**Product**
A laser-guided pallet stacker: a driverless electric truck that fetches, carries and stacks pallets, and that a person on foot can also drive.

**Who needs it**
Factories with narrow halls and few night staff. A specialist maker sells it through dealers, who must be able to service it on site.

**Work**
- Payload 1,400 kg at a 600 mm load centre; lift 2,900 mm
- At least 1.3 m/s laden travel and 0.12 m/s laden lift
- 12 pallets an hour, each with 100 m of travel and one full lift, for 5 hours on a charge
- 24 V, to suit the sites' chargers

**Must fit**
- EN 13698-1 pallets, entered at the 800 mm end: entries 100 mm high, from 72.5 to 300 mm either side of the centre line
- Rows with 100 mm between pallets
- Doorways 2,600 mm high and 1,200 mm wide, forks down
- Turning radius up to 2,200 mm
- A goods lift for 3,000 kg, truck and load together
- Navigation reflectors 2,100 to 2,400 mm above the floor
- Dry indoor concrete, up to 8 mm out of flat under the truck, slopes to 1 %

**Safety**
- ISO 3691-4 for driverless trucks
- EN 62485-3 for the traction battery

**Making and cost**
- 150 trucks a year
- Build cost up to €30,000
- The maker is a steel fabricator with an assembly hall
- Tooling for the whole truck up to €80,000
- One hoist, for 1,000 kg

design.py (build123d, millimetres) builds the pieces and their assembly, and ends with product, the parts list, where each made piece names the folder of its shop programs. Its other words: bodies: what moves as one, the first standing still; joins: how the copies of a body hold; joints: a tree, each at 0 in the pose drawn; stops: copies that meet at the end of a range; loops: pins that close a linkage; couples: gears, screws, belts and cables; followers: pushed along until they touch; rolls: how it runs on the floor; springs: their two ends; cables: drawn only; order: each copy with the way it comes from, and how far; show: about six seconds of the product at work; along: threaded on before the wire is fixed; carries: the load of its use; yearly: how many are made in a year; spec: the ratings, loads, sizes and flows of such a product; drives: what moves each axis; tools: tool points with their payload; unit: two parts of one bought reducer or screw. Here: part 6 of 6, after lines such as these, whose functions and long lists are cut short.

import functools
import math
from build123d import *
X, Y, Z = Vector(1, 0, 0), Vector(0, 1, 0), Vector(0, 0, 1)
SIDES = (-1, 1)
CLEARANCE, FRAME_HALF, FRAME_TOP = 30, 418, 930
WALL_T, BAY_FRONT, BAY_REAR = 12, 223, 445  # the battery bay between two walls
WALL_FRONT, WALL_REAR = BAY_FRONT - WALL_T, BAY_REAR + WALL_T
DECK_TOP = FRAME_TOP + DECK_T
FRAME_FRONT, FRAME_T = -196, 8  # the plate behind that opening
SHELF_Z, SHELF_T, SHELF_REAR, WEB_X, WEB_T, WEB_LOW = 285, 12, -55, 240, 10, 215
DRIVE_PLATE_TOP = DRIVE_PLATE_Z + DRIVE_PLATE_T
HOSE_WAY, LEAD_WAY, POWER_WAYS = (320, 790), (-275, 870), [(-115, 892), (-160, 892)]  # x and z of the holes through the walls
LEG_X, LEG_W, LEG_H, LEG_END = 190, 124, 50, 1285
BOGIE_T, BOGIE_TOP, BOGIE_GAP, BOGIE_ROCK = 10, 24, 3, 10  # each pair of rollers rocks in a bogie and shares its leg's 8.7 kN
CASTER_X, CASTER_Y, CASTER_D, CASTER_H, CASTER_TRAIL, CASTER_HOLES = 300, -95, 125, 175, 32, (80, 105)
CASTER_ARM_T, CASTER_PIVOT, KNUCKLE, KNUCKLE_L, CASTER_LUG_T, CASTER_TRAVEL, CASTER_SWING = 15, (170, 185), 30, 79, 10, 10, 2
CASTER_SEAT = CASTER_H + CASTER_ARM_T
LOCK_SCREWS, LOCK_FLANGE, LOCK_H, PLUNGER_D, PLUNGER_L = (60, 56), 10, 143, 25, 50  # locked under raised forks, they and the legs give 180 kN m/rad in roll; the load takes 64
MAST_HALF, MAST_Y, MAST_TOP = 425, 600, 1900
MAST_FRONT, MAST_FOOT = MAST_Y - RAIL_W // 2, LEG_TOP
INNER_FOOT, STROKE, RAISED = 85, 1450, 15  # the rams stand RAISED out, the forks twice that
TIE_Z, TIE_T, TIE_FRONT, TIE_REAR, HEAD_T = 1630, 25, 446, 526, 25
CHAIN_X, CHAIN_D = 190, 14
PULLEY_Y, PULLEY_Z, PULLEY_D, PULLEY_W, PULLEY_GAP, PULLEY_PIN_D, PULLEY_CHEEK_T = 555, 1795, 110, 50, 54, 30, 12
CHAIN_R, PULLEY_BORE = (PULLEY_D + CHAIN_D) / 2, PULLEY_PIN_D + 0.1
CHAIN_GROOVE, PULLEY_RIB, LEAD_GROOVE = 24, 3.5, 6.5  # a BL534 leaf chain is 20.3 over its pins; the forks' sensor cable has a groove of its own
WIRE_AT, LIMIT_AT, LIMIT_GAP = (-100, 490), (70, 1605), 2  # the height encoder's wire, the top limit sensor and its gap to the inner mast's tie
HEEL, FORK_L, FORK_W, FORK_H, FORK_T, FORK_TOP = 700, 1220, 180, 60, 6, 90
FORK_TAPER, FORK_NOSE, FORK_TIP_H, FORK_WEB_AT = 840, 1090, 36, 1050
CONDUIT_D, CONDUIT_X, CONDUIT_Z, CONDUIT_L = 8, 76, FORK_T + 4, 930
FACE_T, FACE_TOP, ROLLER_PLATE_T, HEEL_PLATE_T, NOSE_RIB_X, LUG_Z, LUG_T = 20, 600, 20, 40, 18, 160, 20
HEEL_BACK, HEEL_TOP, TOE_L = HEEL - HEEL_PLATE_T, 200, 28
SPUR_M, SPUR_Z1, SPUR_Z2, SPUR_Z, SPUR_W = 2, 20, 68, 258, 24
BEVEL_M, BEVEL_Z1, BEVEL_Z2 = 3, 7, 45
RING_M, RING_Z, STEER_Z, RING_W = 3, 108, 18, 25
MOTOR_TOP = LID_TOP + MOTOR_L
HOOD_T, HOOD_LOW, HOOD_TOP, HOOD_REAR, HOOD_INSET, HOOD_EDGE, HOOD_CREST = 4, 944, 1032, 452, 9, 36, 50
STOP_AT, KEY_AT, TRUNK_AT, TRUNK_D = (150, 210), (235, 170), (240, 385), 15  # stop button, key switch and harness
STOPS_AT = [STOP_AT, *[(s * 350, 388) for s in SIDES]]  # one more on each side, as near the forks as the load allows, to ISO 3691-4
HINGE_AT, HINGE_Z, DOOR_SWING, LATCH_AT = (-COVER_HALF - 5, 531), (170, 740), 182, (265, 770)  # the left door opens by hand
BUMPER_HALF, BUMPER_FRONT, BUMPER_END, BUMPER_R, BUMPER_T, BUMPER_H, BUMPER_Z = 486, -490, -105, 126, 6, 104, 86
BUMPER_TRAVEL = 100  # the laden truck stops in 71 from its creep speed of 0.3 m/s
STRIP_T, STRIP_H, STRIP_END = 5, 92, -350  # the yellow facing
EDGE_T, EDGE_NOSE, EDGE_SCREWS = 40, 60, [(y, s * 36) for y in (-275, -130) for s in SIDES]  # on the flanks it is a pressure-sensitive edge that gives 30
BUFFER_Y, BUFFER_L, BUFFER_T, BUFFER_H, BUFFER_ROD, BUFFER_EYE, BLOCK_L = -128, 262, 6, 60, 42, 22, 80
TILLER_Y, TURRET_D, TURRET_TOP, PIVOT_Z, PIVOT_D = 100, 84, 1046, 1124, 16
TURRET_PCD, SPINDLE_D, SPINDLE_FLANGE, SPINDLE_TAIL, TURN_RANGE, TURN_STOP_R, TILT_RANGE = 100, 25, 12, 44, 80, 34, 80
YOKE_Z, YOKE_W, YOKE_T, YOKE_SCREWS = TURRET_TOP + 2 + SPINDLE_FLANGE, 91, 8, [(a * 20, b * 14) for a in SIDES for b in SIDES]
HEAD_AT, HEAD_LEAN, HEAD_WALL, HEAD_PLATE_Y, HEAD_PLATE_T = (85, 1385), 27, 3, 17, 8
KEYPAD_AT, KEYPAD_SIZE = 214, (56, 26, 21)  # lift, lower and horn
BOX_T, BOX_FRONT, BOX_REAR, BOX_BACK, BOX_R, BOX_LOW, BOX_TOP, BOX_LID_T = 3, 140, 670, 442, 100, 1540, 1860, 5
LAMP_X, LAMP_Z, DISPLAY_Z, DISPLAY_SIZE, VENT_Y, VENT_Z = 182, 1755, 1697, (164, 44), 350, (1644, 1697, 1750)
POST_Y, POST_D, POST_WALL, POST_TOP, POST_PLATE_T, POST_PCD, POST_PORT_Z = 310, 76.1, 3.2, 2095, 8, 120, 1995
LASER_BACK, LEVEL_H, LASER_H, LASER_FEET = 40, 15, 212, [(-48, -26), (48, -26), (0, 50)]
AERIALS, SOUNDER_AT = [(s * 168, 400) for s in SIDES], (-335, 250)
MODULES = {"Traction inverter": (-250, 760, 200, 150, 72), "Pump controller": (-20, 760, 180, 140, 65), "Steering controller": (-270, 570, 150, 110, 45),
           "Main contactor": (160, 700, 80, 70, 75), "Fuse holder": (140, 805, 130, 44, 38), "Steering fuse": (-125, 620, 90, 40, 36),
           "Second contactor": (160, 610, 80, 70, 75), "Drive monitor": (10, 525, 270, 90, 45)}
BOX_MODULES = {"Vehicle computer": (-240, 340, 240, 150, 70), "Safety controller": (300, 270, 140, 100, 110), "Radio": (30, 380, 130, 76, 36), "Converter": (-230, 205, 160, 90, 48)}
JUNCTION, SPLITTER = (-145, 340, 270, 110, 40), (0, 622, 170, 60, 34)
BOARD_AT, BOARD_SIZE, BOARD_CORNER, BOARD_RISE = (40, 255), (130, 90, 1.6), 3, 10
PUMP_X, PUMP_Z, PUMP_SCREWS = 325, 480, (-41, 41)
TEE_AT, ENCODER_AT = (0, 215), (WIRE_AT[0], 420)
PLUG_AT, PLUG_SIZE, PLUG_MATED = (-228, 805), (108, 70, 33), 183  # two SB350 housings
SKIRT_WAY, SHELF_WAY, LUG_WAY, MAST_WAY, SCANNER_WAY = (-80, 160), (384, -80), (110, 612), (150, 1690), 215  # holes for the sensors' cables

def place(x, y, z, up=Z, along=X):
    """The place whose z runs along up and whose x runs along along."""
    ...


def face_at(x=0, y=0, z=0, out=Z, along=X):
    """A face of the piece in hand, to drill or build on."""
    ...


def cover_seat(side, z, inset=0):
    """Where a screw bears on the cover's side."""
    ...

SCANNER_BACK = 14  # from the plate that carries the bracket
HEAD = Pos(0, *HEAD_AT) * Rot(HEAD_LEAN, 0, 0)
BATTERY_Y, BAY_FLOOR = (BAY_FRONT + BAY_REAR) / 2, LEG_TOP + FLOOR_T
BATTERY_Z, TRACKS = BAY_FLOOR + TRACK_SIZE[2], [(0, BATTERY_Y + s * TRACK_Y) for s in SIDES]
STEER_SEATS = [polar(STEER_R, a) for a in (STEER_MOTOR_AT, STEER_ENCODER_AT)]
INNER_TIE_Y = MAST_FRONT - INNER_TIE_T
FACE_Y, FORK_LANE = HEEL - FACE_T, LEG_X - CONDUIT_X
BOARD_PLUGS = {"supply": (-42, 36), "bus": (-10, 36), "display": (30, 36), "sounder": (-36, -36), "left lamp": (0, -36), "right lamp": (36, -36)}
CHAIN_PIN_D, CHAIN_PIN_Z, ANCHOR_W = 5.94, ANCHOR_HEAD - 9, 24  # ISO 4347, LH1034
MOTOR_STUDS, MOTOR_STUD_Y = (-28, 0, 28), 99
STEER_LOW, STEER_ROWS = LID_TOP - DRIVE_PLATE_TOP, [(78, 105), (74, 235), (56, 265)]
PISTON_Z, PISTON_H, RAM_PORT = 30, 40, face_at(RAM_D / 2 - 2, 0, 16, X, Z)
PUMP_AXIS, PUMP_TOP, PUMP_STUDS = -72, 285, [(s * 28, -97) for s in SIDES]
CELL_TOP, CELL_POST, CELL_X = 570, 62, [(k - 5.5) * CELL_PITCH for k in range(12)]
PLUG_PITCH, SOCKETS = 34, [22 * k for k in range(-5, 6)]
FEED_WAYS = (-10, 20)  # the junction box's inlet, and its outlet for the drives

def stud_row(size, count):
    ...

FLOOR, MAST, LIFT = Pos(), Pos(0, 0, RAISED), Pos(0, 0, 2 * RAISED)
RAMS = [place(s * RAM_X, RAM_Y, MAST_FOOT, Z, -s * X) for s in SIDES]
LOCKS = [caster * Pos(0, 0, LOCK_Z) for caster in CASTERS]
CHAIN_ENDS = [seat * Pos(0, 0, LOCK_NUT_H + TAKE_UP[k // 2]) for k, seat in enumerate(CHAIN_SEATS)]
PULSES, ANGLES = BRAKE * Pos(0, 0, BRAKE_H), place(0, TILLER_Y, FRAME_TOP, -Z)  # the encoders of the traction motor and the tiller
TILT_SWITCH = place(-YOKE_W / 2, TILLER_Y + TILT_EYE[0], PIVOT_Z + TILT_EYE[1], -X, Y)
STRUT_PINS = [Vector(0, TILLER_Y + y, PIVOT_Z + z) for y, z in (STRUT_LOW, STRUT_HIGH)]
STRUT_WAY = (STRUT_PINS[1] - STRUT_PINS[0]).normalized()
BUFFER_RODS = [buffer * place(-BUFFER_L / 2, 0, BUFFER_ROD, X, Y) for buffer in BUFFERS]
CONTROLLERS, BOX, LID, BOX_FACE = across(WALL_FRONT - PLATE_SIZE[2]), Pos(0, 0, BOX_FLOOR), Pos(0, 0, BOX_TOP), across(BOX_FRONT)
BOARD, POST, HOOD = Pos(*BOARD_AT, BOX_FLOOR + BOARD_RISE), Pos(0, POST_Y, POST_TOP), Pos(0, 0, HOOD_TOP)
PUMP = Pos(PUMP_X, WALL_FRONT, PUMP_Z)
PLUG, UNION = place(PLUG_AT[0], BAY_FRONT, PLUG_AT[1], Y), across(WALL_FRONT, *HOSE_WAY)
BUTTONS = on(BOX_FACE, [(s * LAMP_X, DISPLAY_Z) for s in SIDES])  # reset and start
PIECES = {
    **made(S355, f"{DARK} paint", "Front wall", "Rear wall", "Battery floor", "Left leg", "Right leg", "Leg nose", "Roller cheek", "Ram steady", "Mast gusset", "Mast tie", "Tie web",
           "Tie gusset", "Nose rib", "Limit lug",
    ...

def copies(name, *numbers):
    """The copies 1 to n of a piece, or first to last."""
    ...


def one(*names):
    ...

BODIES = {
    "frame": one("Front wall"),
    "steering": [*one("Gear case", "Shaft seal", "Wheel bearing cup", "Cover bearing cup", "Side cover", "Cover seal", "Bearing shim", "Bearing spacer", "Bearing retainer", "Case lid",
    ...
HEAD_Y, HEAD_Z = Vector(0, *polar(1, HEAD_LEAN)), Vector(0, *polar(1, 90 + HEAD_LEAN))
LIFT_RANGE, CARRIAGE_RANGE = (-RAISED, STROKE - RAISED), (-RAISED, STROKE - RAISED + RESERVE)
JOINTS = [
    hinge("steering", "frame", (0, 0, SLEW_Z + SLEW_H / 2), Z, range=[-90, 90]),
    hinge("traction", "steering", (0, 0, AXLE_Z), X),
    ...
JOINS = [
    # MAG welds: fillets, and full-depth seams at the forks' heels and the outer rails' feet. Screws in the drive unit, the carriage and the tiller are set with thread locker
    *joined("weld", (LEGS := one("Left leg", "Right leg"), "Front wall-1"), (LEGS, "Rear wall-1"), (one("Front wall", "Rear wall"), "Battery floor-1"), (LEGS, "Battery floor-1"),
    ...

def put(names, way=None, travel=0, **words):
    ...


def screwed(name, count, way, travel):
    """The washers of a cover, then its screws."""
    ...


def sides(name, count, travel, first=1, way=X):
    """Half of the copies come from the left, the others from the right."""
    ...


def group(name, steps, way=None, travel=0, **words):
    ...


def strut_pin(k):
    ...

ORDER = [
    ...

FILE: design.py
    # Deck and covers
    *group("deck", [
        put("Deck-1"), *group("turret", [put("Turret-1"), put(one("Turret bearing outer ring", "Turret bearing inner ring"), -Z, 25), put("Spindle spacer-1", Z, 100),
                                         put(["Turret bearing outer ring-2", "Turret bearing inner ring-2"], Z, 25)], Z, 30),
        put(copies("Turret screw", 4), Z, 30), *group("spindle", [put("Spindle-1"), put("Turn stop pin-1", -Z, 30)], Z, 160), put("Spindle circlip-1", -Z, 50),
        put(one("Tiller sensor", "Tiller sensor hub"), -Z, 50), put(copies("Encoder screw", 3, 4), -Z, 40),
        put("Hub screw-2", X, 20)], Z, 80),
    put(copies("Deck screw", 6), Z, 35), put("Junction box-1", Z, 30), put(copies("Junction screw", 4), Z, 50), put(one("Left shoulder", "Right shoulder"), Z, 30),
    put(copies("Shoulder screw", 4), Z, 80), put(copies("Cover post", 6), Z, 20), put(copies("Cam post", 4), Z, 20),
    put("Front panel-1", Z, 460), *screwed("Panel", 4, -Y, 50), put("Front cover-1", -Y, 500),
    *[put(copies(name, 2 * k + 1, 2 * k + 2), cover_seat(s, 0).z_dir, 25) for name in ("Cover washer", "Cover screw") for k, s in enumerate(SIDES)],
    put("Door-1", X, 30), put(copies("Door screw", 6), X, 25),
    *group("top cover", [put("Top cover-1"), put("Tiller plinth-1", Z, 20), put([*copies("Stop button", 3), *copies("Stop button head", 3)], Z, 60), put(copies("Stop button nut", 3), -Z, 20),
                         put(copies("Stop button contacts", 3), -Z, 20), put("Key switch-1", Z, 60), put("Panel nut-1", -Z, 60),
                         put("Cable gland-1", Z, 20), put("Gland nut-1", -Z, 20)], Z, 140),
    put("Centring cam-1", Z, 30), put(copies("Cam screw", 4), Z, 25),
    # Scanner and bumper
    *group("scanner bracket", [put("Scanner bracket-1"), put("Scanner roof-1", Z, 20), put("Scanner grommet-1", -Y, 15)], -Y, 150), put(copies("Scanner bracket screw", 4), -Y, 130),
    put("Personnel scanner-1", -Y, 220), *sides("Scanner screw", 4, 25),
    *sides("Bumper bracket", 2, 20), *sides("Bumper bracket screw", 8, 70),
    *[step for k, s in enumerate(SIDES, 1) for step in group(f"bumper block {k}", [put(f"Bumper block-{k}"), put(f"Bumper bush-{2 * k - 1}", -Y, 25),
                                                                                   put([f"Bumper bush-{2 * k}", f"Bumper stop pin-{k}"], Y, 40)], X * s, 70)],
    *sides("Bumper spring", 2, 40), put(copies("Bumper rod", 2), -Y, 290), put(copies("Bumper circlip", 2), -Y, 15), put(copies("Bumper circlip", 3, 4), Y, 15),
    put(copies("Proximity switch", 2, 3), -Y, 20), put(copies("Switch nut", 2, 3), -Y, 50),
    *group("bumper", [put("Bumper carrier-1"), *sides("Bumper lug", 4, 20, way=-X), put("Bumper strip-1", -Y, 400)], -Y, 460),
    *[put(copies("Bumper screw", 4)[k::2], Z * s, 30) for k, s in enumerate(SIDES)], *sides("Safety edge", 2, 20), *sides("Edge screw", 8, 30),
    # The control box
    *group("control box", [
        put("Box shell-1"), put("Box floor-1", -Z, 30), put("Box back-1", Y, 300), put(copies("Lid bar", 3), Z, 30), put(copies("Box grommet", 2), -Y, 15),
        put("Cable gland-2", -Z, 20), put("Gland nut-2", Z, 20), put(copies("Guard post", 3), Y, 20), put(copies("Guard nut", 3), -Y, 15), put(one(*BOX_MODULES), Z, 330),
        put(copies("Module screw", 4 * len(BOX_MODULES)), Z, 130), put(copies("Board post", 4), Z, 20), put("Interface board-1", Z, 330), put(copies("Board screw", 4), Z, 20),
        put([*copies("Lamp", 2), *copies("Push button", 2), "Display-1"], -Y, 60), put([*copies("Panel nut", 2, 3), *copies("Button nut", 2)], Y, 48),
        put(copies("Display screw", 2), -Y, 20), put(copies("Display nut", 2), Y, 40)], -Y, 600),
    *sides("Box screw", 8, 25),
    put(copies("Guard washer", 4, 6), Y, 16), put(copies("Guard screw", 4, 6), Y, 16),
    *group("lid", [
        put("Box lid-1"), put([*copies("Aerial", 2), "Sounder-1"], Z, 40), put([*copies("Aerial nut", 2), "Panel nut-4"], -Z, 40),
        *group("post", [put("Post-1"), put("Post foot-1", -Z, 20), put("Post cap-1", Z, 20), put("Post gland-1", -X, 15),
                        put(copies("Levelling sleeve", 3), Z, 20), put("Navigation laser-1", Z, 20), put(copies("Laser screw", 3), -Z, 45)], Z, 30),
        *[put(copies("Post screw", 4)[2 * k:2 * k + 2], path=[[0, 0, 30], [0, -s * 90, 0]]) for k, s in enumerate(SIDES)], put(copies("Post nut", 4), -Z, 20)], Z, 50),
    put(copies("Lid screw", 6), Z, 25),
    # The tiller
    *group("yoke", [put("Yoke-1"), *sides("Pivot bush", 2, 20)], Z, 30), put(copies("Yoke screw", 4), Z, 100), put("Tilt switch-1", -X, 45), put("Tilt switch nut-1", X, 28),
    *group("tiller", [
        put("Tiller arm-1"), put("Head plate-1", HEAD_Z, 100), put("Arm cover-1", -Y, 20), put("Roller lug-1", Y, 20), put("Cam roller-1", -Z, 20), put("Roller screw-1", -Z, 70),
        put(copies("Long strut spacer", 2), -Z, 280),
        put(one("Gas spring rod", "Gas spring tube"), -STRUT_WAY, 280), *strut_pin(2),
        put(["Right grip shell-1", "Left grip shell-2"], -HEAD_Y, 40), put(["Left grip shell-1", "Right grip shell-2"], -HEAD_Y, 40),
        *screwed("Grip", 4, -HEAD_Y, 50), put(one("Tiller switch", "Throttle shaft", "Belly plunger"), -HEAD_Y, 40), put(copies("Switch screw", 2), HEAD_Y, 20),
        put("Keypad-1", HEAD_Y, 20), put(copies("Keypad screw", 2), -HEAD_Y, 45), put("Front head shell-1", -HEAD_Y, 90),
        put("Rear head shell-1", HEAD_Y, 90),
        put(copies("Shell screw", 2), -HEAD_Y, 90), put(copies("Shell screw", 3, 4), HEAD_Y, 50), *sides("Throttle wing", 2, 40), *sides("Wing screw", 2, 20),
        put("Belly cap-1", HEAD_Z, 110), put(copies("Cap screw", 2), HEAD_Z, 45)], Z, 90),
    put(copies("Short strut spacer", 2), -Y, 60), *strut_pin(1), put("Pivot pin-1", -X, 120), put("Pivot shim-1", X, 15), put("Pivot circlip-1", X, 15),
    # The hatch goes on when the tiller's leads have their plugs and are in the junction box
    put("Hatch-1", path=[[0, 0, 50], [-700, 0, 0]]), *[put(copies(f"Top cover {part}", 6), path=[[0, 0, 60], [0, -600, 0]]) for part in ("washer", "screw")],
]



def cable(d, finish, *way):
    """way: the corners of its run, which are rounded; a body's name says what carries those that follow."""
    body, spots = "frame", []
    for item in way:
        body, spots = (item, spots) if isinstance(item, str) else (body, [*spots, (body, Vector(item))])
    heads = [(b - a).normalized() for (_, a), (_, b) in zip(spots, spots[1:])]
    stations = [(*spots[0], heads[0])]
    for (body, spot), come, go in zip(spots[1:], heads, heads[1:]):
        reach = 3.6 * d * math.tan(math.radians(come.get_angle(go)) / 2)
        stations += [(body, spot - come * reach, come), (body, spot + go * reach, go)] if reach > 0.5 else [(body, spot, go)]
    return laid(d, finish, *stations, (*spots[-1], heads[-1]))


def laid(d, finish, *stations):
    """stations: (body, point, direction)"""
    return {"d": d, "finish": finish, "through": [[body, [round(v, 2) for v in point], [round(v, 3) for v in way]] for body, point, way in stations]}


def terminal(name, plug=None, stud=None, of=1):
    """The top of a module's plug or stud, counted from -x, and the way out of it."""
    x, y, _, width, height = size = {**MODULES, **BOX_MODULES, "Sensor splitter": SPLITTER}[name]
    frame = CONTROLLERS if name in MODULES else BOX if name in BOX_MODULES else LIFT * Pos(0, 0, LUG_Z + LUG_T)
    spot = (stud_row(size, of)[stud], width / 2 - 16) if plug is None else (PLUG_PITCH * (plug - (of - 1) / 2), 15 - width / 2)
    return Plane(frame * Pos(x + spot[0], y + spot[1], height))


def leave(face, by):
    """The first two corners of a cable that leaves a terminal."""
    return [face.origin, face.origin + face.z_dir * by]


def reach(face, by):
    return leave(face, by)[::-1]


def jumper(d, finish, first, second, by):
    """From one terminal to another that looks the same way, standing by out from the first."""
    return cable(d, finish, *leave(first, by), *reach(second, by + (first.origin - second.origin).dot(first.z_dir)))


def socket(k):
    return face_at(JUNCTION[0] + SOCKETS[k], JUNCTION[1] - JUNCTION[3] / 2 - 10, DECK_TOP + JUNCTION[4] / 2, -Y)


def over_deck(k, x, y):
    """From x and y in the drive compartment up, and over the deck's edge to a socket of the junction box."""
    return [(x, y, 860), (x, y, socket(k).origin.Z), *reach(socket(k), 35)]


def from_skirt(side, k):
    """From the hole in the skirt up through the caster's shelf, to a socket of the junction box."""
    x, y = side * SHELF_WAY[0], SHELF_WAY[1]
    rest = over_deck(k, -340, -60) if side < 0 else [(340, -70, 820), (200, -120, 880), (-200, -120, 880), (-240, -60, socket(k).origin.Z), *reach(socket(k), 35)]
    return [(x, *SKIRT_WAY), (x, y, 340), (side * 340, -70, 440), *rest]


def board_plug(name):
    return Plane(BOARD * Pos(*BOARD_PLUGS[name], BOARD_SIZE[2]))


def over_pulley(x, r):
    """The stations of what runs over a pulley at radius r, from the drive end's side to the forks'."""
    return [("mast", (x, PULLEY_Y - r, PULLEY_Z + RAISED), Z), ("mast", (x, PULLEY_Y, PULLEY_Z + RAISED + r), Y), ("mast", (x, PULLEY_Y + r, PULLEY_Z + RAISED), -Z)]


RED, SHEATH, GREY, ORANGE = "red rubber", "black rubber", "grey plastic", "orange rubber"
POWER_D, HOSE_D, LEAD_D = 11, 17, 5  # 35 mm2, DN10, and sensor cable
INVERTER, PUMP_DRIVE, STEER_DRIVE, CONTACTOR, FUSE, STEER_FUSE, SECOND = ([terminal(name, stud=k, of=count) for k in range(count)] for name, count in zip(MODULES, (5, 3, 4, 2, 2, 2, 2)))
INVERTER_PLUG, PUMP_PLUG, CONTROL_FUSE, *COILS = (terminal(name, 0) for name in ("Traction inverter", "Pump controller", "Fuse holder", "Main contactor", "Second contactor"))
MONITOR = dict(zip(("left lock", "steering", "supply", "bus", "inverter", "speed", "brake", "first coil", "second coil", "valve", "right lock"),
                   [Plane(CONTROLLERS * Pos(*MODULES["Drive monitor"][:2]) * Pos(x, 0, MODULES["Drive monitor"][4])) for x in SOCKETS]))
STEER_PLUGS, COMPUTER, SAFETY, RADIO, CONVERTER, SPLITS = ([terminal(name, k, of=count) for k in range(count)] for name, count in
                                                           (("Steering controller", 2), ("Vehicle computer", 5), ("Safety controller", 3), ("Radio", 3), ("Converter", 2),
                                                            ("Sensor splitter", 4)))
POLES = [face_at(x, BATTERY_Y - CELL_POST, BATTERY_Z + CELL_TOP + 14) for x in (CELL_X[0], CELL_X[-1])]
PLUG_ENDS = [face_at(PLUG_AT[0] + a * PLUG_MATED / 2, BAY_FRONT + PLUG_SIZE[2] / 2, PLUG_AT[1] + b * 17, a * X, Y) for a in SIDES for b in SIDES]
PUMP_POSTS = [Plane(PUMP * Pos(*stud, PUMP_TOP)) for stud in PUMP_STUDS]
STEER_TOP = [face_at(STEER_SEATS[0][0] + x, y, DRIVE_PLATE_TOP + STEER_ROWS[-1][1]) for x, y in ((12, 10), (-12, 10), (0, -14))]
SENSOR_X, SENSOR_R = CHAIN_X - CHAIN_GROOVE / 2 - PULLEY_RIB - LEAD_GROOVE / 2, (PULLEY_D + LEAD_D) / 2 + 0.2
(PLUS_X, WAY_Z), (MINUS_X, _) = POWER_WAYS
FEED, DRIVE_OUTLET = (face_at(JUNCTION[0] - JUNCTION[2] / 2 - 6, JUNCTION[1] + y, DECK_TOP + JUNCTION[4] / 2, -X, Y) for y in FEED_WAYS)
FORK_Z, EYE_Z, TEE_Y = FORK_TOP + 2 * RAISED - CONDUIT_Z, FORK_TOP + 2 * RAISED - 23, WALL_REAR + 26
STOP_LEADS = [[face_at(x + s * 5, y + 14, HOOD_TOP - 47, -Z) for s in SIDES] for x, y in STOPS_AT]


def up_the_plate(name, z):
    """From a socket of the drive monitor up to z, behind the traction motor's swing."""
    out = leave(MONITOR[name], 22)
    return [*out, (out[1].X, out[1].Y, z)]


POWER = [
    cable(POWER_D, RED, *leave(POLES[0], 58), (-362, 390, 762), (-362, 390, 860), *reach(PLUG_ENDS[1], 43)),
    cable(POWER_D, SHEATH, *leave(POLES[1], 60), (-200, 310, 764), (-300, 345, PLUG_ENDS[0].origin.Z), (-384.5, 345, PLUG_ENDS[0].origin.Z), *reach(PLUG_ENDS[0], 65)),
    cable(POWER_D, RED, *leave(PLUG_ENDS[3], 76.5), (-60, 325, PLUG_ENDS[3].origin.Z), (PLUS_X, 325, WAY_Z), (PLUS_X, 40, WAY_Z), (20, 20, 850), *reach(FUSE[0], 110)),
    cable(POWER_D, SHEATH, *leave(PLUG_ENDS[2], 46.5), (-90, 345, PLUG_ENDS[2].origin.Z), (MINUS_X, 345, WAY_Z), (MINUS_X, 70, WAY_Z), *reach(INVERTER[3], 61)),
    jumper(POWER_D, RED, CONTACTOR[1], FUSE[1], 45), jumper(POWER_D, RED, CONTACTOR[0], SECOND[1], 45),
    cable(POWER_D, RED, *leave(SECOND[0], 62), (120, 66, 740), *reach(PUMP_DRIVE[2], 55)), jumper(POWER_D, RED, INVERTER[4], PUMP_DRIVE[2], 62),
    jumper(POWER_D, SHEATH, INVERTER[3], PUMP_DRIVE[0], 45),
    *[cable(POWER_D, finish, *leave(stud, by), (post.origin.X - 60, stud.origin.Y - by, 850), *reach(post, 85))
      for finish, stud, post, by in ((SHEATH, PUMP_DRIVE[1], PUMP_POSTS[1], 135), (RED, PUMP_DRIVE[2], PUMP_POSTS[0], 110))],
    *[cable(9, ORANGE, *leave(stud, 175 - 14 * k), (x / 2, -44 + 14 * k, 800), "steering", (x, MOTOR_STUD_Y, MOTOR_TOP + 75), (x, MOTOR_STUD_Y, MOTOR_TOP + 6))
      for k, (stud, x) in enumerate(zip(INVERTER, MOTOR_STUDS[::-1]))],
    jumper(6, RED, INVERTER[4], STEER_FUSE[1], 28), jumper(6, RED, STEER_DRIVE[3], STEER_FUSE[0], 30), jumper(6, SHEATH, INVERTER[3], STEER_DRIVE[2], 28),
    *[cable(6, ORANGE, *leave(stud, 90), (top.origin.X - 50, top.origin.Y + 20, 715), *reach(top, 52)) for stud, top in zip(STEER_DRIVE[1::-1], STEER_TOP)],
]
SIGNALS = [
    cable(LEAD_D, GREY, *up_the_plate("speed", 660), (-125, 92, 694), (-90, 0, 765), (0, 0, 750), "steering", (0, -85, 725), *reach(Plane(PULSES * place(0, -42, 14, -Y)), 43)),
    cable(LEAD_D, GREY, *up_the_plate("brake", 668), (-140, 94, 706), (-98, -8, 778), (0, -8, 760), "steering", (0, -105, 730), *reach(face_at(0, -64, MOTOR_TOP + 32, -Y), 41)),
    cable(LEAD_D, GREY, *leave(STEER_PLUGS[0], 172), (-250, -14, 700), *reach(STEER_TOP[2], 37)),
    cable(LEAD_D, GREY, *leave(MONITOR["steering"], 40), (-118, 70, 500), (-118, -60, 500), *reach(face_at(*STEER_SEATS[1], DRIVE_PLATE_TOP + 70), 34)),
    cable(LEAD_D, GREY, *up_the_plate("first coil", 660), (100, 104, 680), *reach(COILS[0], 24)),
    cable(LEAD_D, GREY, *up_the_plate("second coil", 562), (125, 104, 575), *reach(COILS[1], 24)),
    cable(LEAD_D, GREY, *leave(MONITOR["valve"], 60), (150, 40, 500), (190, -30, PUMP_Z), *reach(Plane(PUMP * place(25, -200, 0, -Y)), 41)),
    *[cable(LEAD_D, GREY, *leave(MONITOR[name], 24), (s * 160, 110, 430), (s * 245, 70, 430), (s * 245, -50, 470), *reach(Plane(lock * Pos(0, 0, LOCK_H)), 30))
      for name, s, lock in zip(("left lock", "right lock"), SIDES, LOCKS)],
    cable(LEAD_D, GREY, *up_the_plate("inverter", 654), (-140, 86, 682), *reach(INVERTER_PLUG, 45)),
    jumper(LEAD_D, GREY, INVERTER_PLUG, PUMP_PLUG, 20), jumper(LEAD_D, GREY, INVERTER_PLUG, STEER_PLUGS[1], 36),
    cable(LEAD_D, GREY, (ENCODER_AT[0] + 95, WIRE_AT[1], ENCODER_AT[1]), (30, WIRE_AT[1], ENCODER_AT[1]), (30, 480, 700), (LEAD_WAY[0], 480, 760), (LEAD_WAY[0], 480, LEAD_WAY[1]),
          (LEAD_WAY[0], 90, LEAD_WAY[1]), *reach(PUMP_PLUG, 33)),
    cable(6, GREY, *up_the_plate("bus", 648), (-150, 70, 680), (-230, 21, 740), *over_deck(3, -230, 21)),
    cable(7, RED, *leave(MONITOR["supply"], 27), (-56, 131, 638), (-170, 62, 668), (-356, 50, 720), (-356, 60, 880), (-356, 170, DRIVE_OUTLET.origin.Z), *reach(DRIVE_OUTLET, 70)),
    cable(6, RED, *leave(CONTROL_FUSE, 180), (-60, -10, 865), (-300, 40, 900), (-335, 150, FEED.origin.Z), *reach(FEED, 49)),
    cable(6, SHEATH, *leave(INVERTER[3], 36), (-300, 95, 900), (-328, 160, FEED.origin.Z), *reach(FEED, 42)),
    cable(LEAD_D, GREY, *leave(Plane(ANGLES * place(0, -42, 14, -Y)), 30), (-160, 172, FRAME_TOP - 14), (-160, 172, socket(5).origin.Z), *reach(socket(5), 35)),
    cable(6, GREY, "tiller tilt", (HEAD * Pos(16, 0, 226)).position, (HEAD * Pos(16, 0, -45)).position, (14, TILLER_Y + 17, PIVOT_Z + 60), "tiller turn", (6, TILLER_Y + 20, PIVOT_Z - 6),
          (0, TILLER_Y, YOKE_Z + 24), (0, TILLER_Y, DECK_TOP),
          "frame", (0, TILLER_Y, DECK_TOP - SPINDLE_TAIL - 28), (-135, 115, DECK_TOP - SPINDLE_TAIL - 28), (-135, 115, socket(6).origin.Z), *reach(socket(6), 35)),
    *[cable(LEAD_D, GREY, *leave(face_at(*spot, HOOD_TOP - deep, -Z), HOOD_TOP - deep - socket(k).origin.Z), (spot[0] - 60, y, socket(k).origin.Z), *reach(socket(k), socket(k).origin.Y - y))
      for k, spot, deep, y in ((7, KEY_AT, 50, 236), (8, (STOP_AT[0] - 5, STOP_AT[1] + 14), 47, 248))],
    cable(LEAD_D, GREY, *leave(STOP_LEADS[0][1], 19), (345, 215, 966), *reach(STOP_LEADS[2][1], 19)),
    cable(LEAD_D, GREY, *leave(STOP_LEADS[2][0], 25), (280, 422, 960), (-280, 422, 960), *reach(STOP_LEADS[1][1], 25)),
    cable(3, SHEATH, "tiller turn", *leave(Plane(TILT_SWITCH * place(0, 0, -32, -Z)), 12), (-4, TILLER_Y + 3, YOKE_Z + 12), (-4, TILLER_Y + 3, DECK_TOP),
          "frame", (-4, TILLER_Y + 3, DECK_TOP - SPINDLE_TAIL - 16), (-128, 122, DECK_TOP - SPINDLE_TAIL - 16), (-128, 122, socket(4).origin.Z), *reach(socket(4), 35)),
    cable(3, SHEATH, "tiller tilt", *[(HEAD * Pos(0, y, z)).position for y, z in ((HEAD_PLATE_Y + HEAD_PLATE_T, KEYPAD_AT), (4, KEYPAD_AT), (4, 226))]),
    cable(7, GREY, (0, FRAME_FRONT - SCANNER_BACK, SCANNER_WAY), (0, -160, SCANNER_WAY), (-205, -160, SCANNER_WAY), (-215, -10, 285), (-300, -10, 285), *over_deck(1, -300, -10)),
    *[cable(LEAD_D, SHEATH, *leave(face_at(x := s * (FRAME_HALF + BUFFER_EYE), BUFFER_Y - BUFFER_L / 2 - 39.5, BUMPER_Z, -Y), 20), (x, BUFFER_Y - BUFFER_L / 2 - 59.5, SKIRT_WAY[1]),
            (x, *SKIRT_WAY), *from_skirt(s, k)) for s, k in zip(SIDES, (0, 2))],
    *[cable(LEAD_D, SHEATH, "bumper", *leave(face_at(x := s * (BUMPER_HALF + EDGE_T / 2), -160, BUMPER_Z + STRIP_H / 2), SKIRT_WAY[1] - BUMPER_Z - STRIP_H / 2), (x, -260, SKIRT_WAY[1]),
            (x - s * 52, -260, SKIRT_WAY[1]), "frame", (x - s * 52, *SKIRT_WAY), *from_skirt(s, k)) for s, k in zip(SIDES, (9, 10))],  # with a flat loop for the bumper's travel
    *[cable(LEAD_D, SHEATH, "forks", *leave(face_at(s * LEG_X, HEEL + FORK_WEB_AT - 33, EYE_Z, -Y), 22), (s * FORK_LANE, HEEL + CONDUIT_L + 25, FORK_Z), (s * FORK_LANE, HEEL_BACK - 25, FORK_Z),
            (s * LUG_WAY[0], LUG_WAY[1], FORK_Z + 25), (s * LUG_WAY[0], LUG_WAY[1], plug.origin.Z + 25), *reach(plug, 25)) for s, plug in zip(SIDES, SPLITS[::3])],
    cable(LEAD_D, SHEATH, "forks", *leave(face_at(0, HEEL - 56, 105 + 2 * RAISED, -Y), 19), (7 - LUG_WAY[0], LUG_WAY[1], 105 + 2 * RAISED),
          (7 - LUG_WAY[0], LUG_WAY[1], SPLITS[1].origin.Z + 35), *reach(SPLITS[1], 35)),
    cable(LEAD_D, GREY, (LIMIT_AT[0], INNER_TIE_Y - LIMIT_GAP - 45, LIMIT_AT[1]), (LIMIT_AT[0], 410, LIMIT_AT[1]), (140, 330, 1690), *reach(SAFETY[0], 34)),
]
SIGNALS.append({**(inside := cable(LEAD_D, SHEATH, *leave(SAFETY[0], 44), (MAST_WAY[0], 380, MAST_WAY[1]), (MAST_WAY[0], PULLEY_Y - SENSOR_R, MAST_WAY[1]),
                                   (SENSOR_X, PULLEY_Y - SENSOR_R, 1720), (SENSOR_X, PULLEY_Y - SENSOR_R, 1740))),
                "through": inside["through"] + laid(LEAD_D, SHEATH, *over_pulley(SENSOR_X, SENSOR_R))["through"]
                + cable(LEAD_D, SHEATH, "forks", (SENSOR_X, PULLEY_Y + SENSOR_R, 380), (SENSOR_X, PULLEY_Y + SENSOR_R, 330), *reach(SPLITS[2], 50))["through"]})
IN_THE_BOX = [
    cable(TRUNK_D, SHEATH, *leave(face_at(JUNCTION[0] + JUNCTION[2] / 2 + 10, JUNCTION[1] + 20, DECK_TOP + JUNCTION[4] / 2, X, Y), 130), (*TRUNK_AT, DECK_TOP + JUNCTION[4] / 2),
          (*TRUNK_AT, SAFETY[1].origin.Z + 70), *reach(SAFETY[1], 70)),
    jumper(6, RED, SAFETY[2], CONVERTER[1], 130), jumper(6, GREY, SAFETY[2], COMPUTER[4], 115), jumper(6, RED, COMPUTER[0], CONVERTER[0], 40), jumper(6, GREY, COMPUTER[3], RADIO[1], 50),
    jumper(LEAD_D, RED, CONVERTER[0], board_plug("supply"), 70), jumper(LEAD_D, GREY, COMPUTER[2], board_plug("bus"), 65),
    *[cable(3, SHEATH, *leave(plug, 60), *reach(face_at(*aerial, BOX_TOP - 14, -Z), 60)) for plug, aerial in zip(RADIO[::2], AERIALS)],
    *[cable(4, SHEATH, *leave(board_plug(name), 70), *reach(Plane(BOX_FACE * place(s * LAMP_X, LAMP_Z, -45, -Z)), 35)) for name, s in zip(("left lamp", "right lamp"), SIDES)],
    *[cable(4, SHEATH, *leave(SAFETY[0], 39), *reach(Plane(button * place(0, 0, -45, -Z)), 35)) for button in BUTTONS],
    cable(4, SHEATH, *leave(board_plug("sounder"), 150), *reach(face_at(*SOUNDER_AT, BOX_TOP - 30, -Z), 40)),
    cable(LEAD_D, GREY, *leave(board_plug("display"), 90), *reach(Plane(BOX_FACE * place(0, DISPLAY_Z, -30, -Z)), 50)),
    cable(8, SHEATH, *leave(COMPUTER[1], 100), (0, POST_Y, 1780), (0, POST_Y, POST_PORT_Z), (-112, POST_Y, POST_PORT_Z),
          *reach(Plane(POST * place(-78, LASER_BACK - 30, POST_PLATE_T + LEVEL_H + 30, -X, Y)), 34)),
]
HOSES = [
    cable(HOSE_D, SHEATH, *leave(Plane(PUMP * place(-70, -105, 0, -X, Y)), 70), (200, 10, 620), *reach(Plane(UNION * Pos(0, 0, 21)), 190)),
    cable(HOSE_D, SHEATH, *leave(Plane(UNION * place(0, 0, -33, -Z)), 261), (HOSE_WAY[0] - 20, 505, 560), *reach(face_at(TEE_AT[0], TEE_Y, TEE_AT[1] + 37), 70)),
    *[cable(HOSE_D, SHEATH, *leave(face_at(s * 44, TEE_Y, TEE_AT[1] - 10, s * X, Y), 60), *reach(Plane(ram * RAM_PORT.location * place(36, 0, 11, X, Y)), TEE_AT[1] - MAST_FOOT - 62))
      for s, ram in zip(SIDES, RAMS)],
]
CHAINS = [laid(CHAIN_D, "blackened steel", ("frame", fixed.position + Z * CHAIN_PIN_Z, Z), *over_pulley(fixed.position.X, CHAIN_R), ("forks", moving.position + Z * CHAIN_PIN_Z, -Z))
          for fixed, moving in zip(CHAIN_ENDS, CHAIN_ENDS[2:])]  # BL534 leaf chains
DRAW_WIRE = cable(1, "stainless steel", (*WIRE_AT, ENCODER_AT[1] + 72), "mast", (*WIRE_AT, MAST_TOP - HEAD_T + RAISED))

product = {
    "name": "Laser-guided pallet stacker",
    "yearly": 150,
    "pieces": PIECES,
    "bodies": BODIES,
    "joins": JOINS,
    "joints": JOINTS,
    "stops": [
        *[{"joint": "mast", "at": end, "between": ["Ram rod-1", "Ram barrel-1"]} for end in LIFT_RANGE],
        *[{"joint": "forks", "at": end, "between": ["Carriage stop-1", copy]} for end, copy in zip(CARRIAGE_RANGE, one("Inner tie", "Mast head"))],
        *[{"joint": "tiller turn", "at": s * TURN_RANGE, "between": ["Turn stop pin-1", "Turret-1"]} for s in SIDES],
        *[{"joint": "tiller tilt", "at": end, "between": ["Tiller arm-1", "Strut pin-1"]} for end in (0, TILT_RANGE)],
        *[{"joint": f"bogie {k}", "at": s * BOGIE_ROCK, "between": [f"Bogie plate-{2 * k}", f"Bogie stop-{k}"]} for k in (1, 2) for s in SIDES],
        *[{"joint": f"caster arm {k}", "at": s * CASTER_SWING, "between": [copy, f"Caster shelf-{k}"]} for k in (1, 2) for s, copy in zip(SIDES, (f"Caster post-{k}", f"End washer-{k + 4}"))],
        *[{"joint": "door", "at": end, "between": ["Battery door-1", copy]} for end, copy in zip((0, DOOR_SWING), one("Front wall", "Outer rail"))],
        {"joint": "bumper", "at": 0, "between": ["Bumper block-1", "Bumper bracket-1"]}, {"joint": "bumper", "at": BUMPER_TRAVEL, "between": ["Bumper stop pin-1", "Bumper bracket-1"]},
    ],
    "loops": [{"between": ["gas spring tube", "tiller tilt"], "at": list(STRUT_PINS[1]), "axis": [1, 0, 0]}],
    "followers": [{"joint": f"caster lock {k}", "between": [f"Lock plunger-{k}", f"End bolt-{k + 4}"], "toward": -1} for k in (1, 2)],  # as they move with their valves open
    "couples": [
        {"follows": "pinion shaft", "drive": "traction", "ratio": BEVEL_Z2 / BEVEL_Z1, "between": ["Bevel pinion-1", "Crown wheel-1"], "unit": True},
        {"follows": "traction rotor", "drive": "pinion shaft", "ratio": -SPUR_Z2 / SPUR_Z1, "between": ["Motor pinion-1", "Spur wheel-1"]},
        *[{"follows": name, "drive": "steering", "ratio": -RING_Z / STEER_Z, "between": [f"Steering pinion-{k}", "Ring gear-1"]}
          for k, name in enumerate(("steering pinion", "encoder pinion"), 1)],
        {"follows": "forks", "drive": "mast", "ratio": 1, "cable": True},
    ],
    "springs": [*[{"copy": f"Bumper spring-{k}", "from": ["bumper", list((rod * Pos(0, 0, BUFFER_T + BLOCK_L)).position)],
                   "to": ["frame", list((rod * Pos(0, 0, BUFFER_L - BUFFER_T)).position)]} for k, rod in enumerate(BUFFER_RODS, 1)],
                *[{"copy": f"Caster spring-{k}", "from": [f"caster arm {k}", [s * CASTER_X, CASTER_Y, CASTER_SEAT]], "to": ["frame", [s * CASTER_X, CASTER_Y, SHELF_Z]]}
                  for k, s in enumerate(SIDES, 1)]],
    "rolls": {"along": [0, -1, 0], "driven_by": "traction",
              "wheels": [["traction", "Tyre-1"], *[[f"load roller {k}", f"Load roller-{k}"] for k in range(1, 5)], *[[f"caster wheel {k}", f"Caster wheel-{k}"] for k in (1, 2)]]},
    "drives": [
        {"joint": "traction", "by": ["Traction motor-1", "Motor shaft-1"], "rated": 197, "peak": 445, "speed": 750, "brake": True},  # 9.7 N m x 21.9 x 0.93; 1.5 m/s
        {"joint": "steering", "by": ["Steering motor-1", "Steering motor shaft-1"], "rated": 225, "peak": 400, "speed": 60},  # 40 N m x 6 x 0.95
        {"joint": "mast", "by": ["Ram barrel-1", "Ram rod-1"], "rated": 36000, "peak": 40000, "speed": 70, "brake": True},  # both rams, 40 across, at 145 and 160 bar; the brake is the check valve
    ],
    "tools": [{"on": "Fork-1", "at": [0, HEEL + 600, FORK_TOP + 2 * RAISED], "payload_kg": 1400}],  # the load centre, on both forks
    "carries": [{"on": copies("Fork", 2), "newtons": 13700}],
    # Rails
    #   battery 24 V 375 Ah -> keyed 350 A plug -> 200 A strip fuse -> two contactors in series -> the three motor controllers; 35 mm2, 250 A peak; the minus goes straight back to the plug
    #     behind the left door the plug is pulled by hand, to isolate the truck or to take the lead of a stationary charger
    #     the controllers share 200 A between them: the truck creeps while the pump runs; the steering controller's 4 mm2 feed has a 30 A fuse of its own
    #   control 24 V, 16 A fuse in the fuse holder -> the junction box's inlet -> its key relay -> its outlets and sockets; 2.5 mm2, 11.3 A with everything on
    #     harness outlet, 10 A: safety controller and converter, 4.6 A
    #     drive outlet, 10 A, 1.5 mm2: the drive monitor, 5.4 A: itself 0.3, brake 1.25, contactors 2 x 0.5, lowering valve 1, caster locks 2 x 0.6, controllers and encoders 0.65
    #     the 2 A sockets feed one sensor each, 1.3 A in all (the personnel scanner, 0.8 A, is the largest); the monitor's socket carries only the two buses
    #     the key switch carries only the relay's coil and the two mode signals
    #   clean 24 V, 6 A from the converter -> computer, navigation laser, radio, interface board
    # Drivers and inputs
    #   traction motor, 130 A and 250 A peak: the inverter, by three 25 mm2 phases with a loop for the steering; its safety encoder and its 24 V brake: the drive monitor
    #   steering motor, 16 A and 40 A peak: the steering controller, by 4 mm2, with its encoder; the safety encoder on the ring gear: the drive monitor
    #   pump motor, 170 A: the pump controller, by 35 mm2, with the height encoder; the lowering valve: the drive monitor, which switches both its poles
    #   the three controllers' logic supply, their CAN bus with the computer, and the motor encoder's signal: from the monitor to the inverter's plug, and on from there
    #   both contactors' coils and mirror contacts: a channel of the monitor each; if one has welded, the other still opens, and there is no restart
    #   caster locks: the monitor holds their valves open only while the truck travels with its forks under 300; with the forks higher, standing or switched off, both casters are rigid
    #   the monitor sends speed and steering angle by safety CAN to the safety controller, which picks the scanner's field (1.5 m long at 1.5 m/s), and it trips above these speeds:
    #     0.3 m/s with the scanner muted, forks first or forks raised; 0.15 m/s past 15 degrees of steering, from which a flank stops within 24 of its edge's 30
    #   three stop buttons (2 NC, in series), bumper switches, side edges and personnel scanner: junction box and harness to the safety controller
    #     on its word, or if the safety bus falls silent, the monitor drops both contactors, the lowering valve and the caster locks, and lets the brake close
    #     the reset and start buttons under the lamps: the safety controller, which restarts only by them
    #   tiller switch with its lift, lower and horn keys, and tiller sensor: CAN, at the junction box; the tilt switch: there too, and by the harness to the safety controller
    #     key at manual: the tilt switch brakes at both ends of the tilt, and the scanner is muted; at automatic: the scanner guards, and a tiller that is pulled down stops the truck
    #   navigation laser and radio: the computer's Ethernet; lamps, sounder and display: the interface board
    "cables": [*CHAINS, *HOSES, *POWER, *SIGNALS, *IN_THE_BOX, DRAW_WIRE],
    "order": ORDER,
    "show": [
        {"move": {"mast": -RAISED}, "seconds": 0.4},
        {"move": {"traction": -450}, "seconds": 1.2},
        {"move": {"mast": STROKE - RAISED}, "seconds": 2},
        {"move": {"mast": 60}, "seconds": 1.4},
        {"move": {"traction": 200, "steering": 0}, "seconds": 1.2},
        {"move": {"steering": 80, "tiller tilt": 50}, "seconds": 0.8},
        {"move": {"steering": -80, "tiller turn": -40}, "seconds": 1},
        {"move": {"steering": 0, "tiller turn": 0}, "seconds": 0.6},
        {"move": {"tiller tilt": 0, "mast": 0}, "seconds": 0.6},
    ],
    "spec": {"grams": 1350000, "size": [2 * (BUMPER_HALF + EDGE_T), HEEL + FORK_L - BUMPER_FRONT + STRIP_T, 2330], "volts": 24},
}
